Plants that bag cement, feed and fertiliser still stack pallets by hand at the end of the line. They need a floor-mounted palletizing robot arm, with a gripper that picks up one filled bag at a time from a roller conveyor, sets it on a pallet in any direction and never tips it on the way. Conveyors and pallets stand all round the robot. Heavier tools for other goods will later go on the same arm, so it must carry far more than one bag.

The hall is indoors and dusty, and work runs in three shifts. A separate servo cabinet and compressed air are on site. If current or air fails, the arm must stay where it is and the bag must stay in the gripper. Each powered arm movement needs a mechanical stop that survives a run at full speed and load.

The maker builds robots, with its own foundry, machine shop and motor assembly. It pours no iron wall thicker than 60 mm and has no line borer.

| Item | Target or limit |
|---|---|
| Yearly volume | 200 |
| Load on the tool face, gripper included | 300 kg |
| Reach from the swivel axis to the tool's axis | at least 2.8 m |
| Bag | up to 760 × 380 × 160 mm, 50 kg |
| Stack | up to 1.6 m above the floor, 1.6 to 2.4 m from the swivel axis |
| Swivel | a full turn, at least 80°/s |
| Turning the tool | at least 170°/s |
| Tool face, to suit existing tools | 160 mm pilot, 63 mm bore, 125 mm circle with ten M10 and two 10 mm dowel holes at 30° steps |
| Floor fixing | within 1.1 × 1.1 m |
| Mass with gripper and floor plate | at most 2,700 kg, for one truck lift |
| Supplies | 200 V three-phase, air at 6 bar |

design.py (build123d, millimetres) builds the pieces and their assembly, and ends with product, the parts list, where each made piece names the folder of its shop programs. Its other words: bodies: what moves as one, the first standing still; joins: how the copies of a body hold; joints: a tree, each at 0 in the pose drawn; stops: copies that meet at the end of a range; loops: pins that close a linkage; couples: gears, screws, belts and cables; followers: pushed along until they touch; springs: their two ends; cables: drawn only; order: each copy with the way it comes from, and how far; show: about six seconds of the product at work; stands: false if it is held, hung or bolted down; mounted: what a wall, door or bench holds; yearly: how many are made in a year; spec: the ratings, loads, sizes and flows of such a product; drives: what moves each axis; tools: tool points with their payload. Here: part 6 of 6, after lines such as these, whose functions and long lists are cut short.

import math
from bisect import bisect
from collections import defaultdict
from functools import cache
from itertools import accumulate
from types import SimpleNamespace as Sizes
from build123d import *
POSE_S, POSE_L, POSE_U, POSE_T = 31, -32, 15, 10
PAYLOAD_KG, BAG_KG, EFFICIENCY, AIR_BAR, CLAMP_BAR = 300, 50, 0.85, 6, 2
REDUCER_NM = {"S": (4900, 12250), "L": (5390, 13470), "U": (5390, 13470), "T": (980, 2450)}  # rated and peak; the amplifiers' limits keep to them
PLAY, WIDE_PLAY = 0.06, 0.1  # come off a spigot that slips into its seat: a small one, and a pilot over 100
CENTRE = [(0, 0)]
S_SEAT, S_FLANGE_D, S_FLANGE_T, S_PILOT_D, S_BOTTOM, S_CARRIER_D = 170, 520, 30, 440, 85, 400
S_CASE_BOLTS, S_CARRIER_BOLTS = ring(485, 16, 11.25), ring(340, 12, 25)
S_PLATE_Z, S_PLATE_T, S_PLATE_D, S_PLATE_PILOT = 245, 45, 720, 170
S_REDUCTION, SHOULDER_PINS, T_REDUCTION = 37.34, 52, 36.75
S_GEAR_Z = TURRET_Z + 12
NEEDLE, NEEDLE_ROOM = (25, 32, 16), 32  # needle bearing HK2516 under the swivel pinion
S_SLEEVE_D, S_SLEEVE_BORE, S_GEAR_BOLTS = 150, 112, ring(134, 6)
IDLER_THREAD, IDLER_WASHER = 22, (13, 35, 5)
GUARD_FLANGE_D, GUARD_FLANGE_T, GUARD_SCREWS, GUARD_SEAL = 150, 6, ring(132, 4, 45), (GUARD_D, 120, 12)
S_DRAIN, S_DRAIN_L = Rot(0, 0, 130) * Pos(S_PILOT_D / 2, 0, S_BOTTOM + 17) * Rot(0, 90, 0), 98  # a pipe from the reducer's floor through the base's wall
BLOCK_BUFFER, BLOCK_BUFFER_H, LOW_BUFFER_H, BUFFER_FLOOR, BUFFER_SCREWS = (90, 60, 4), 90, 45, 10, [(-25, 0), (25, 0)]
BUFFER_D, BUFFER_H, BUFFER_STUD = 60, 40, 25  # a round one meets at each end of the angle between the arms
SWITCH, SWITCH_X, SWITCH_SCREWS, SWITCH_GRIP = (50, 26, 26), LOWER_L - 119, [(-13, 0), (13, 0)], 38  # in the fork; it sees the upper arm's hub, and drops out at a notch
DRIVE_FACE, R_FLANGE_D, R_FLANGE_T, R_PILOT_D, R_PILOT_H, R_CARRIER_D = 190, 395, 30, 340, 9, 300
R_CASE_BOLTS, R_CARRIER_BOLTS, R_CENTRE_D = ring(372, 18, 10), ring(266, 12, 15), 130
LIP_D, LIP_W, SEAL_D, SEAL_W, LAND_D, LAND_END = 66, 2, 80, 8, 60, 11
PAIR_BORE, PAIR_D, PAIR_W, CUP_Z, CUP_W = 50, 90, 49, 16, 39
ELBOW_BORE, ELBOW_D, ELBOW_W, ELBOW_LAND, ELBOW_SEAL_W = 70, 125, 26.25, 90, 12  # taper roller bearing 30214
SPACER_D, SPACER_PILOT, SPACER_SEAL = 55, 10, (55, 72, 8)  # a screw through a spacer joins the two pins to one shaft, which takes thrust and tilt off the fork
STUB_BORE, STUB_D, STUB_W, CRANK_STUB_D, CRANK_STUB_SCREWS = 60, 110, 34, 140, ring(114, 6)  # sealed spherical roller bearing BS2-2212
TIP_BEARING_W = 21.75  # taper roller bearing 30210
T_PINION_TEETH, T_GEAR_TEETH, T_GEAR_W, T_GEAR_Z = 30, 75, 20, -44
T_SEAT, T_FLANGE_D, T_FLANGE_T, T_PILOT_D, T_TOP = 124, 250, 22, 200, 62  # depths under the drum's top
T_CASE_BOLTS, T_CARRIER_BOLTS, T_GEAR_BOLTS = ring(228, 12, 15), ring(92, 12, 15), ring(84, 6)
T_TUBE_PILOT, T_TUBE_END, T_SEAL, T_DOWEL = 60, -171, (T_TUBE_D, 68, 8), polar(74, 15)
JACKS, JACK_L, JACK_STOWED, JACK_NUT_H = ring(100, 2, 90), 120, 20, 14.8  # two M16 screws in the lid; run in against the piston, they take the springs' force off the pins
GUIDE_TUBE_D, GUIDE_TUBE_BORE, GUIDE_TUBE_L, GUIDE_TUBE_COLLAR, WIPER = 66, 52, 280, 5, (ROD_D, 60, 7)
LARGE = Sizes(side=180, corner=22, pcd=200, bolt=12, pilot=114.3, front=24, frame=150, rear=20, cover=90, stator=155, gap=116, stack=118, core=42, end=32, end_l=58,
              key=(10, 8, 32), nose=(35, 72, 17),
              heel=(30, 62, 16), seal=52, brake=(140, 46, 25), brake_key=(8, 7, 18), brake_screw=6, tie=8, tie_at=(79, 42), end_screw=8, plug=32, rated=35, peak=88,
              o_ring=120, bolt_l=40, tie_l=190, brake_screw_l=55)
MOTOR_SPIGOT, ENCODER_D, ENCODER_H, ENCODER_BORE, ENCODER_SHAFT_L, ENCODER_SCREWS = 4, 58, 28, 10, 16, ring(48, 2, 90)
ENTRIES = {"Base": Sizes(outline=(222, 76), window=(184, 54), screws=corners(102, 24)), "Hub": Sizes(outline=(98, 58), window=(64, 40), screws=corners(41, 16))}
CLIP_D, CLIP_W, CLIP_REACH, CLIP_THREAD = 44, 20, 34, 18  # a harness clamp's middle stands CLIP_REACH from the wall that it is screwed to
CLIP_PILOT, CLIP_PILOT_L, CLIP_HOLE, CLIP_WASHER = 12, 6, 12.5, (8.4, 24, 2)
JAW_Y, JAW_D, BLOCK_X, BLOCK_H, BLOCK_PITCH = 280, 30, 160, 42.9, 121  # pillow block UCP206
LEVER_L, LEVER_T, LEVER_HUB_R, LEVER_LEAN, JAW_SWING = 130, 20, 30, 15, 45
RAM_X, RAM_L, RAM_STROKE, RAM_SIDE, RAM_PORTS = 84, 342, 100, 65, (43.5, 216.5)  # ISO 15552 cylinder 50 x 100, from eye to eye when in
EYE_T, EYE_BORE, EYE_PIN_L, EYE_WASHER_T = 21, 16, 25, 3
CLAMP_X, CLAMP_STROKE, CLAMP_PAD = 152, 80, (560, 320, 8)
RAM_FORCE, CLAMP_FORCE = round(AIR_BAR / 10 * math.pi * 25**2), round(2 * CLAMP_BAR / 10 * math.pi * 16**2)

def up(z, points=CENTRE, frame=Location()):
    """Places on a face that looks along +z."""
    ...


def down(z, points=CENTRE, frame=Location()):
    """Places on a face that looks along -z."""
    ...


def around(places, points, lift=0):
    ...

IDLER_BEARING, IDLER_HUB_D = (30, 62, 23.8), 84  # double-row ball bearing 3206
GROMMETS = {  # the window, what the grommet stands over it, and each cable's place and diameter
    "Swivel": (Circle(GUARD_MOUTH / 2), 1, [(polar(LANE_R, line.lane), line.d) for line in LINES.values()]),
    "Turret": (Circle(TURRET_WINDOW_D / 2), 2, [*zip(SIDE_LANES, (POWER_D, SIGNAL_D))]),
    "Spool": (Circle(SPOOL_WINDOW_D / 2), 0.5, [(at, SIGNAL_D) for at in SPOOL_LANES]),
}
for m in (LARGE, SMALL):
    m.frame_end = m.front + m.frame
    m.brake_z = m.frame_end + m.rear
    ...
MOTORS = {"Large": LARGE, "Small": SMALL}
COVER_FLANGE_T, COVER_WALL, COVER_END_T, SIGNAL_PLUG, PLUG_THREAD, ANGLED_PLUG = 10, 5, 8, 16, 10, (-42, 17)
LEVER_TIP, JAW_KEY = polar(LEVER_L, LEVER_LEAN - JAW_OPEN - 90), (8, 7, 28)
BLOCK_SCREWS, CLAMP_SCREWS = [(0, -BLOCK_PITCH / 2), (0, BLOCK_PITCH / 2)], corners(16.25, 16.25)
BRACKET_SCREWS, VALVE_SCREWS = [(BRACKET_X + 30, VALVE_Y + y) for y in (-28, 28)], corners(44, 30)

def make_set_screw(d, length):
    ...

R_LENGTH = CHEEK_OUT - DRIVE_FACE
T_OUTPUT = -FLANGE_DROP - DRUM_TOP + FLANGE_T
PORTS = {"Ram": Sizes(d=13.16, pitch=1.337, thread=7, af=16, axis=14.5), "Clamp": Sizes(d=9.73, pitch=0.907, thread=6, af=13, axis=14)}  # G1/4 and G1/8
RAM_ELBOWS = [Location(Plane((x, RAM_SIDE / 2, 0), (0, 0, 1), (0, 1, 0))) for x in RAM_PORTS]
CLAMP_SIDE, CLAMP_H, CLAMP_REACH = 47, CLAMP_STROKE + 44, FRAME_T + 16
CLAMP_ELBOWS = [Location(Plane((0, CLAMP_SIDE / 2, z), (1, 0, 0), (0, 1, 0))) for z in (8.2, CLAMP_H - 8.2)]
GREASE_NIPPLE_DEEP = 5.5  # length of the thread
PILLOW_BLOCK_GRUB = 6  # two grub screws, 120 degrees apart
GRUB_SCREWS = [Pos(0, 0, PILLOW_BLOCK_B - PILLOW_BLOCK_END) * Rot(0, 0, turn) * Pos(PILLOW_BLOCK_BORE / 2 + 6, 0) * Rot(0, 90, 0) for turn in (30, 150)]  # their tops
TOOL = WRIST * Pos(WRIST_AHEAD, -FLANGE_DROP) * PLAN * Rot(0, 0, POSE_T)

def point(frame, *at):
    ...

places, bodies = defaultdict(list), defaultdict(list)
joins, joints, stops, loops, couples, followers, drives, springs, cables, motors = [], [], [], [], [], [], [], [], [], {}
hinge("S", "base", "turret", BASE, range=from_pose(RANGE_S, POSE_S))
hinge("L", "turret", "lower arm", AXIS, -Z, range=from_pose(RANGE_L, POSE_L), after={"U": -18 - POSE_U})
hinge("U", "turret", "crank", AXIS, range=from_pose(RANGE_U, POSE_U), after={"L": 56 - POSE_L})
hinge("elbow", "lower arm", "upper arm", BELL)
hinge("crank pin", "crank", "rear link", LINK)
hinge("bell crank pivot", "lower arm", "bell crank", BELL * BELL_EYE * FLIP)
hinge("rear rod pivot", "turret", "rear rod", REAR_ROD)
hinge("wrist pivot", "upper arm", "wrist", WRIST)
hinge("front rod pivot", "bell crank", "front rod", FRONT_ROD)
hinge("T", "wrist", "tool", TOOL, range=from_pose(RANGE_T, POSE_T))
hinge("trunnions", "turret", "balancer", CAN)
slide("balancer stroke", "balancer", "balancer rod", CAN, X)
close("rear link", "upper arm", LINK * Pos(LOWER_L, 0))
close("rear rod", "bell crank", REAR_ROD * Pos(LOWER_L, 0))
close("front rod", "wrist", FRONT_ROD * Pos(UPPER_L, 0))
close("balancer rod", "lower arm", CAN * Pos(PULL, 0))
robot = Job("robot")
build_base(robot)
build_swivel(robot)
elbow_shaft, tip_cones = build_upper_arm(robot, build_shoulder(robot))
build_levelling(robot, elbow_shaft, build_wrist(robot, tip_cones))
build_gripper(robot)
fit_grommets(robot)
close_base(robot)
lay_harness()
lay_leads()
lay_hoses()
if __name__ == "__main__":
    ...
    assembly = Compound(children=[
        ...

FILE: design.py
        *[at * make_set_screw(8, 16) for at in places["Set screw M8x16"]],  # Set screw M8x16
    ])

# ---------------------------------------------------------------- the product

WHITE, GREY, RED, BLACK, BRIGHT = "#dcdad9 paint", "#6f6a78 paint", "#d2566a paint", "black paint", "steel"
IRON, DUCTILE, LIGHT_ALLOY, ALUMINIUM = "cast iron", "ductile iron", "aluminium A356", "aluminium 6061-T6"  # A356 comes from the foundry in T6
MILD, WELDABLE, SHAFT_STEEL, GEAR_STEEL = "mild steel S235", "structural steel S355", "steel C45", "case-hardening steel 16MnCr5"
PIN_STEEL = "alloy steel 42CrMo4"  # bought quenched and tempered
PITCH = {3: 0.5, 4: 0.7, 5: 0.8, 6: 1, 8: 1.25, 10: 1.5, 12: 1.75, 16: 2, 20: 2.5}


def made(material, finish, *names, **more):
    return {name: {"folder": name.lower().replace(" ", "_"), "material": material, "finish": finish, **more} for name in names}


def tapped(faces, d, depth):
    return [{"male": False, "d": d, "pitch": PITCH[d], "from": point(face), "to": point(face, 0, 0, -depth)} for face in faces]


def stud(d, pitch, end, start=0):
    return [{"male": True, "d": d, "pitch": pitch, "from": [0, 0, start], "to": [0, 0, end]}]


def bought(name, finish=BRIGHT, material=SHAFT_STEEL, **more):
    return {"bought": name, "finish": finish, "material": material, **more}


def bearing(name, kind, bore, d, width):
    return {f"{name} {part} ring": bought(f"{kind}, {bore} x {d} x {width}", material="bearing steel 100Cr6") for part in ("outer", "inner")}


def seal(*sizes):
    return bought("shaft seal DIN 3760 AS {} x {} x {}".format(*sizes), "black rubber", "rubber NBR")


def wave_spring(d):
    """Drawn as a flat ring at its working height"""
    return bought(f"wave spring washer for a bearing of {d}, 3 high when free", material="spring steel")


def air_elbow(name, thread):
    port = PORTS[name]
    return bought(f"push-in elbow {thread} with one-way flow control, 6 mm tube", "nickel", "brass C360", threads=stud(port.d, port.pitch, -port.thread))


def air_ports(name, faces, depth):
    return [{"male": False, "d": PORTS[name].d, "pitch": PORTS[name].pitch, "from": point(face), "to": point(face, 0, 0, -depth)} for face in faces]


def motor_pieces(size, watts, holds, grams):
    m = MOTORS[size]
    kit, brake = f"frameless servo motor {m.stator} x {m.stack}, 200 V, {watts} W, {m.rated} N m, to 3000 rpm", f"spring-applied servo holding brake 24 V, {holds} N m"
    return {
        **made(ALUMINIUM, BLACK, f"{size} front shield", f"{size} rear shield"), **made("aluminium 6063-T6", BLACK, f"{size} motor frame"),
        **made(LIGHT_ALLOY, BLACK, f"{size} motor cover"), **made(PIN_STEEL, BRIGHT, f"{size} motor shaft"),
        f"{size} stator": bought(kit, "copper", grams=grams[0]), f"{size} rotor": bought(kit, grams=grams[1]),
        f"{size} brake": bought(brake, grams=grams[2], threads=tapped(up(m.brake[1], ENCODER_SCREWS), 3, 9)), f"{size} brake disc": bought(brake, grams=grams[3]),
        **bearing(f"{size} nose bearing", f"ball bearing 620{m.nose[0] // 5}-2RS", *m.nose),
        **bearing(f"{size} heel bearing", f"ball bearing 620{m.heel[0] // 5}-2RS", *m.heel),
        f"{size} wave spring": wave_spring(m.heel[1]), f"{size} shaft seal": seal(m.nose[0], m.seal, 7),
        f"{size} key": bought("parallel key DIN 6885 A {} x {} x {}".format(*m.key)),
        f"{size} brake key": bought("parallel key DIN 6885 A {} x {} x {}".format(*m.brake_key)),
        f"{size} power plug": bought(f"keyed round motor connector M{m.plug} x 1.5, 6 poles, 600 V, {100 if m is LARGE else 30} A", "black plastic", "zinc", grams=320 if m is LARGE else 160,
                                     threads=stud(m.plug, 1.5, -PLUG_THREAD)),
    }


S_REDUCER, SHOULDER_REDUCER, T_REDUCER = (f"{kind}, flange {d}, {REDUCER_NM[joint][0]} N m, with main bearings and seals" for joint, kind, d in (
    ("S", f"hollow cycloidal reducer {S_REDUCTION}:1", S_FLANGE_D), ("L", f"cycloidal reducer of {SHOULDER_PINS} pins", R_FLANGE_D),
    ("T", f"hollow cycloidal reducer {T_REDUCTION}:1", T_FLANGE_D)))
ENCODER, PILLOW_BLOCK = "absolute multi-turn encoder 17 bit, 5 V, 58 x 28", "pillow block UCP206, shaft 30, 42.9 high, bolts 121 apart"
RAM, CLAMP = "air cylinder ISO 15552, 50 x 100, with swivel flange, rod eye, two-point position switch and a spring-driven lock at the end of its outward stroke, 1300 N", "compact air cylinder ISO 21287, 32 x 80, with a rod 21 longer"

BLACK_SCREWS = ["Screw M16x55", "Screw M8x190", "Screw M5x120", "Screw M12x35", "Screw M8x16"]

pieces = {
    **made(MILD, GREY, "Floor plate", "Connector plate", "Hatch cover", "Battery cover", "Bottom cover"),
    **made(DUCTILE, GREY, "Base"),
    **made(DUCTILE, RED, "Swivel plate"),
    **made(DUCTILE, WHITE, "Turret", "Adapter", "Lower arm", "Crank", "Rear link", "Cradle", "Balancer can"),
    **made(IRON, WHITE, "Counterweight"),
    **made(LIGHT_ALLOY, WHITE, "Upper arm", "Bell crank", "Wrist fork", "Wrist drum"),
    **made(WELDABLE, WHITE, "Rod eye", "Front rod tube", "Rear rod tube"),
    **made(PIN_STEEL, WHITE, "Pivot pin", "Tail pin", "Crank pin", "Wrist pin", "Pivot stub", "Elbow pin", "Elbow shaft"),
    **made(SHAFT_STEEL, WHITE, "Stop block", "Trunnion"),
    **made(SHAFT_STEEL, BRIGHT, "Crank stub", "Idler pin", "Elbow spacer", "Bell spacer", "Piston", "Tool flange", "Guard tube", "Wrist tube"),
    **made(SHAFT_STEEL, "blackened steel", "Swivel dog", "Swivel stop"),
    **made(WELDABLE, "blackened steel", "Rod guide", "Crush tube"),
    **made(WELDABLE, "chrome", "Balancer rod"),
    **made(GEAR_STEEL, BRIGHT, "Pinion", "Swivel pinion", "Wrist pinion", "Centre gear", "Idler", "Wrist gear"),
    **made(ALUMINIUM, WHITE, "Pivot cap"),
    **made(MILD, "zinc steel", "End plate", "Guard flange", "Valve bracket", "Keeper"),
    **made(MILD, WHITE, "Balancer lid", "Hand hole cover"),
    **made(MILD, BLACK, "Lower port cover", folder="port_cover"),
    **made(MILD, WHITE, "Elbow cover", folder="port_cover"),
    **made("spring steel", "blackened steel", "Outer spring", "Inner spring"),
    **made("rubber NBR", "black rubber", "Gasket", "Hatch gasket", *[f"{name} grommet" for name in GROMMETS]),
    **made("FR4", "green plastic", "Battery board"),
    **made(ALUMINIUM, "black anodised aluminium", "Spool", "Gripper frame", "Ram post", "Clamp pad"),
    **made(SHAFT_STEEL, "blackened steel", "Jaw shaft"),
    **made(WELDABLE, BLACK, "Lever"),
    **made(MILD, BLACK, "Side guide"),
    **made("stainless steel 304", "stainless steel", "Tine", "Elbow shim", "Wrist shim"),
    **motor_pieces("Large", 5500, 72, (7600, 7900, 4200, 300)),
    **motor_pieces("Small", 1300, 12, (1750, 1350, 1150, 80)),
    "Encoder": bought(ENCODER, "black plastic", "PBT-GF30", grams=110), "Code disc": bought(ENCODER, grams=20),
    "Signal plug": bought("keyed angled signal connector M16 x 1.5, 10 poles", "black plastic", "zinc", grams=80, threads=stud(SIGNAL_PLUG, 1.5, -7)),
    "Swivel case": bought(S_REDUCER, grams=66000, threads=tapped([S_DRAIN], 10, 12)),
    "Swivel carrier": bought(S_REDUCER, grams=76000, threads=tapped(up(S_PLATE_Z, S_CARRIER_BOLTS), 16, 28)),
    "Swivel input": bought(S_REDUCER, grams=12000, threads=tapped(up(S_GEAR_Z, S_GEAR_BOLTS), 8, 16)),
    "Shoulder case": bought(SHOULDER_REDUCER, grams=34000), "Shoulder carrier": bought(SHOULDER_REDUCER, grams=31000,
            threads=tapped(up(R_LENGTH, R_CARRIER_BOLTS), 16, 28)),
    "Shoulder spur gear": bought(SHOULDER_REDUCER, grams=2200),
    "Wrist case": bought(T_REDUCER, grams=10500), "Wrist carrier": bought(T_REDUCER, grams=7000, threads=tapped(down(T_OUTPUT, T_CARRIER_BOLTS), 10, 22)),
    "Wrist input": bought(T_REDUCER, grams=3000, threads=tapped(up(T_GEAR_Z, T_GEAR_BOLTS), 6, 16)),
    **bearing("Pivot bearing", "double-row taper roller bearing 46210", PAIR_BORE, PAIR_D, PAIR_W),
    **bearing("Elbow bearing", "taper roller bearing 30214", ELBOW_BORE, ELBOW_D, ELBOW_W),
    **bearing("Wrist bearing", "taper roller bearing 30210", PAIR_BORE, PAIR_D, TIP_BEARING_W),
    **bearing("Bell bearing", "taper roller bearing 30210", PAIR_BORE, PAIR_D, TIP_BEARING_W),
    **bearing("Crank bearing", "sealed spherical roller bearing BS2-2212-2RS", STUB_BORE, STUB_D, STUB_W),
    **bearing("Idler bearing", "double-row ball bearing 3206", *IDLER_BEARING),
    "Pivot seal": seal(LAND_D, SEAL_D, SEAL_W), "Elbow seal": seal(ELBOW_LAND, ELBOW_D, ELBOW_SEAL_W), "Wrist seal": seal(LAND_D, PAIR_D, SEAL_W),
    "Spacer seal": seal(*SPACER_SEAL), "Bell seal": seal(LAND_D, PAIR_D, SEAL_W), "Guard seal": seal(*GUARD_SEAL), "Wrist tube seal": seal(*T_SEAL),
    "Needle bearing": bought("drawn-cup needle bearing HK2516, {} x {} x {}".format(*NEEDLE), material="bearing steel 100Cr6"),  # drawn as one ring
    "Pinion washer": bought("heavy washer DIN 7349, 8.4 x 21 x 4"),
    "Drain pipe": bought("grease drain pipe M10 with screw cap", "zinc steel", threads=stud(10, 1.5, -8)),
    "Rod wiper": bought("metal-cased rod wiper {} x {} x {}".format(*WIPER), "black rubber", "rubber NBR"),
    "Rod bush": bought("PTFE-lined wrapped bush DIN ISO 3547, 50 x 55 x 50, runs dry", "bronze", "phosphor bronze"),
    "Trunnion bush": bought("wrapped bush DIN ISO 3547 with grease pockets, 40 x 44 x 25", "bronze", "phosphor bronze"),
    "Idler washer": bought("hardened washer DIN 6340, {} x {} x {}".format(*IDLER_WASHER), "blackened steel"),
    "Edge guard": bought("edge guard for a 4 mm wall, closed to a ring", "black rubber", "rubber NBR"),
    "Ring terminal": bought("crimp ring terminal M6, bare, 4-6 mm2", "tin", "copper", grams=1.9),
    "Nut M6": {"bought": "ISO4032 M6"}, "Nut M16": {"bought": "ISO4032 M16"}, "Jack screw": {"bought": f"ISO4017 M16x{JACK_L}", "finish": "zinc steel"},
    "Washer M16": {"bought": "ISO7089 M16"},

    "Grease nipple": bought("grease nipple M6, DIN 71412 A, straight", "zinc steel", grams=3.1, threads=stud(6, 1, -GREASE_NIPPLE_DEEP)),
    "Relief valve": bought("screw-in grease relief valve M10, flush, opens at 0.2 bar", "zinc steel", grams=4, threads=stud(10, 1.5, -10)),
    "Buffer": bought("polyurethane stop buffer 60 x 40, with stud M10", "black rubber", "TPE", grams=220,
                     threads=stud(10, 1.5, -BUFFER_STUD)),  # its stud and plate are steel
    **{name: bought(f"polyurethane block buffer 90 x 60 x {height} on a steel plate, {kilojoules} kJ", "#dcdad9 plastic", "TPE", grams=grams)  # its plate isn't drawn
       for name, height, kilojoules, grams in (("Block buffer", BLOCK_BUFFER_H, 2.4, 850), ("Low block buffer", LOW_BUFFER_H, 1.2, 580))},
    "Limit switch": bought("inductive safety switch 50 x 26 x 26, 24 V, two safe outputs, range 6", "black plastic", "PBT-GF30", grams=70,
                           threads=tapped(down(0, SWITCH_SCREWS), 6, 15)),
    **{f"{name} entry frame": bought("split cable entry frame with strain-relief inserts, {} x {} x 17".format(*entry.outline), "black plastic", "PA6-GF30")
       for name, entry in ENTRIES.items()},
    "Harness clamp": bought("hinged cable clamp 44 with M8 boss and slit rubber insert for one line of 10, three of 8 and one of 4", "black rubber", "rubber NBR", grams=70,
                            threads=tapped(down(-CLIP_PILOT_L), 8, CLIP_THREAD)),  # its band and boss are steel
    "Clamp washer": bought("large washer ISO 7093, {} x {} x {}".format(*CLIP_WASHER), "zinc steel"),
    "Trunk socket": bought("keyed heavy-duty bulkhead connector size 24 B, 690 V, six poles of 100 A and six of 16 A", "grey paint", "aluminium A380", grams=520),
    "Encoder socket": bought("keyed round connector M32 x 1.5, 37 poles, 24 V", "black plastic", "zinc", grams=180, threads=stud(32, 1.5, -PLUG_THREAD)),
    "Large panel nut": bought("lock nut M32 x 1.5, 36 across flats, 5 thick", "brass", "brass C360", threads=[{**stud(32, 1.5, 5)[0], "male": False}]),
    "User socket": bought("keyed round connector M20 x 1.5, 17 poles, 24 V", "black plastic", "zinc", grams=90, threads=stud(20, 1.5, -PLUG_THREAD)),
    "Air inlet": bought("bulkhead push-in fitting M20 x 1.5 for 8 mm hose", "brass", "brass C360", threads=stud(20, 1.5, -16)),
    "Battery pack": bought("lithium battery pack of four AA cells, 3.6 V, 8 Ah, not rechargeable, with fuse and plug", "blue plastic", "PVC", grams=75),
    "Battery holder": bought("cup holder 62 x 54 x 17 with two ears", "black plastic", "ABS V0"),
    "Standoff": {"bought": "STANDOFF M3x10"},
    "Pillow block housing": bought(PILLOW_BLOCK, BLACK, IRON, grams=990), "Pillow block outer ring": bought(PILLOW_BLOCK, grams=170),
    "Pillow block inner ring": bought(PILLOW_BLOCK, grams=140, threads=tapped(around(GRUB_SCREWS, CENTRE, -1.4), PILLOW_BLOCK_GRUB, 4.6)),
    "Heavy washer": bought("heavy washer DIN 7349, 13 x 30 x 6", "blackened steel"),
    "Panel nut": bought("lock nut M20 x 1.5, 26 across flats, 4 thick", "brass", "brass C360", threads=[{**stud(20, 1.5, 4)[0], "male": False}]),
    "Diamond pin": bought(f"diamond locating pin, hardened, shank 10 m6 x 10, head {10 - PLAY} x 9"),
    "Jaw key": bought("parallel key DIN 6885 A {} x {} x {}".format(*JAW_KEY)),
    "Shoulder screw": bought("shoulder screw ISO 7379, 16 x 25, M12", "blackened steel", threads=stud(12, 1.75, -EYE_PIN_L - 18, -EYE_PIN_L)),
    "Ram": bought(RAM, BLACK, ALUMINIUM, grams=1550, threads=air_ports("Ram", RAM_ELBOWS, 10)), "Ram rod": bought(RAM, "chrome", grams=830),
    "Ram elbow": air_elbow("Ram", "G1/4"), "Clamp elbow": air_elbow("Clamp", "G1/8"),
    "Clamp cylinder": bought(CLAMP, BLACK, ALUMINIUM, grams=420, threads=tapped(down(0, CLAMP_SCREWS), 6, 16) + air_ports("Clamp", CLAMP_ELBOWS, 7)),
    "Clamp rod": bought(CLAMP, "chrome", grams=150, threads=tapped(down(-CLAMP_REACH), 8, 16)),
    "Valve terminal": bought("valve terminal with three double-solenoid 5/2 valves, check valve, pressure switch and one regulator, 24 V, 3 W", "light grey paint",
                             ALUMINIUM, grams=900, threads=tapped(down(0, VALVE_SCREWS), 5, 12)),
    "Plug M10": {"bought": "ISO4026 M10x10", "finish": "zinc steel"},
    **{name: {"bought": "ISO4762 " + name.split()[-1], "finish": "blackened steel" if name in BLACK_SCREWS else "zinc steel"}
       for name in places if name.startswith("Screw")},
    **{name: {"bought": "ISO4026 " + name.split()[-1]} for name in places if name.startswith("Set screw")},
    **{name: {"bought": "ISO2338 " + name.split()[-1]} for name in places if name.startswith("Dowel")},
    **{name: {"bought": f"ORING {name.split()[-1]}x3"} for name in places if name.startswith("O-ring")},
}


def pose(s, l, u, t):
    return {"S": s - POSE_S, "L": l - POSE_L, "U": u - POSE_U, "T": t - POSE_T}


JAW_LOAD = (9.81 * BAG_KG + CLAMP_FORCE) / 2 * JAW_Y / 2  # N mm on a shut jaw
GRIP, LET_GO = ({"left ram": share * RAM_STROKE, "right ram": share * RAM_STROKE, "clamp": share * CLAMP_STROKE} for share in (1, 0))

product = {
    "name": "Four-axis palletizing robot, 300 kg, with bag gripper",
    "yearly": 200,
    "pieces": pieces,
    "bodies": dict(bodies),
    # Screws are of class 12.9 and set with locking compound, which also seals those that enter a grease chamber. The face under
    # the turret gets liquid gasket. Joins have no word for either
    "joins": joins,
    "joints": joints,
    "stops": stops,
    "loops": loops,
    "couples": couples,
    "followers": followers,
    # The parallelograms share the load: with 300 kg at the flange U holds 3.9 kN m at most, and L 4.6 with the balancer's help.
    # The rods take the wrist's moment to the turret. Both brakes hold over twice as much. S, L, U and T turn their motors at under 3000 rpm.
    # The swivel's bearing carries 15.3 kN m at full reach and about 27 while L and U slow down; it is rated 34.3, and 78 in an emergency stop.
    "drives": drives,
    "springs": springs,
    "tools": [{"on": "Tool flange-1", "at": point(TOOL), "payload_kg": PAYLOAD_KG}],
    # Rails, all from the controller's cabinet, which fuses each. Its stop button and the fence's gate switch drop the main contactor and with it drives and brakes:
    #   200 V three-phase, 33 A, and 85 A for 3 s: servo amplifiers S, L, U -> 100 A poles of the trunk sockets -> 20 mm cables of 4 x 10 mm2 -> large motors
    #   200 V three-phase, 8 A, and 22 A for 3 s: servo amplifier T -> 100 A poles of the first trunk socket -> 10 mm cable of 4 x 1.5 mm2 -> small motor
    #   24 V, 5 A: brake relays -> 16 A poles of the trunk sockets -> two more cores in each motor cable -> the four brakes
    #   5 V, 1 A: encoder inputs -> encoder socket -> 8 mm cables -> the four encoders
    #   24 V, 0.1 A: safety input -> encoder socket -> 4 mm cable -> the limit switch in the fork, which drops the main contactor too
    #   3.6 V, 0.1 mA: battery pack -> battery board -> encoder socket -> two cores in each encoder cable; it keeps the turn counts
    #   24 V, 0.5 A: user outputs and inputs -> user socket -> 8 mm cable -> valve terminal -> 3 mm leads -> the rams' switches
    #   Air, 6 bar: inlet -> 8 mm hose -> check valve -> valves -> 6 mm hoses -> rams, and at 2 bar the clamp; without air or current the rams' end locks keep the jaws shut
    #   Earth: first trunk socket -> a screw each on bare metal of connector plate and base, and a core in each motor cable
    "cables": cables,
    "order": robot.steps,
    "show": [
        {"move": pose(80, 22, -42, 10), "seconds": 1.3},
        {"move": GRIP, "seconds": 0.5},
        {"move": pose(70, 0, -5, 10), "seconds": 0.8},
        {"move": pose(-20, 20, -10, 100), "seconds": 1.3},
        {"move": pose(-25, 42, -36, 100), "seconds": 0.7},
        {"move": LET_GO, "seconds": 0.5},
        {"move": pose(POSE_S, POSE_L, POSE_U, POSE_T), "seconds": 1.3},
    ],
    "stands": False,
    "mounted": ["Floor plate-1"],
    "spec": {"grams": 2130000, "volts": 200, "mates": [["Tool flange-1", "PCD 125"]],
             "loads": [{"on": "Tool flange-1", "newtons": round(9.81 * PAYLOAD_KG), "way": [0, 0, -1]}],
             "work": [{"drive": "left ram", "by": "fluid", "out": "left jaw", "travel": JAW_SWING, "newtons": round(JAW_LOAD, -3), "rated": RAM_FORCE}]},
}
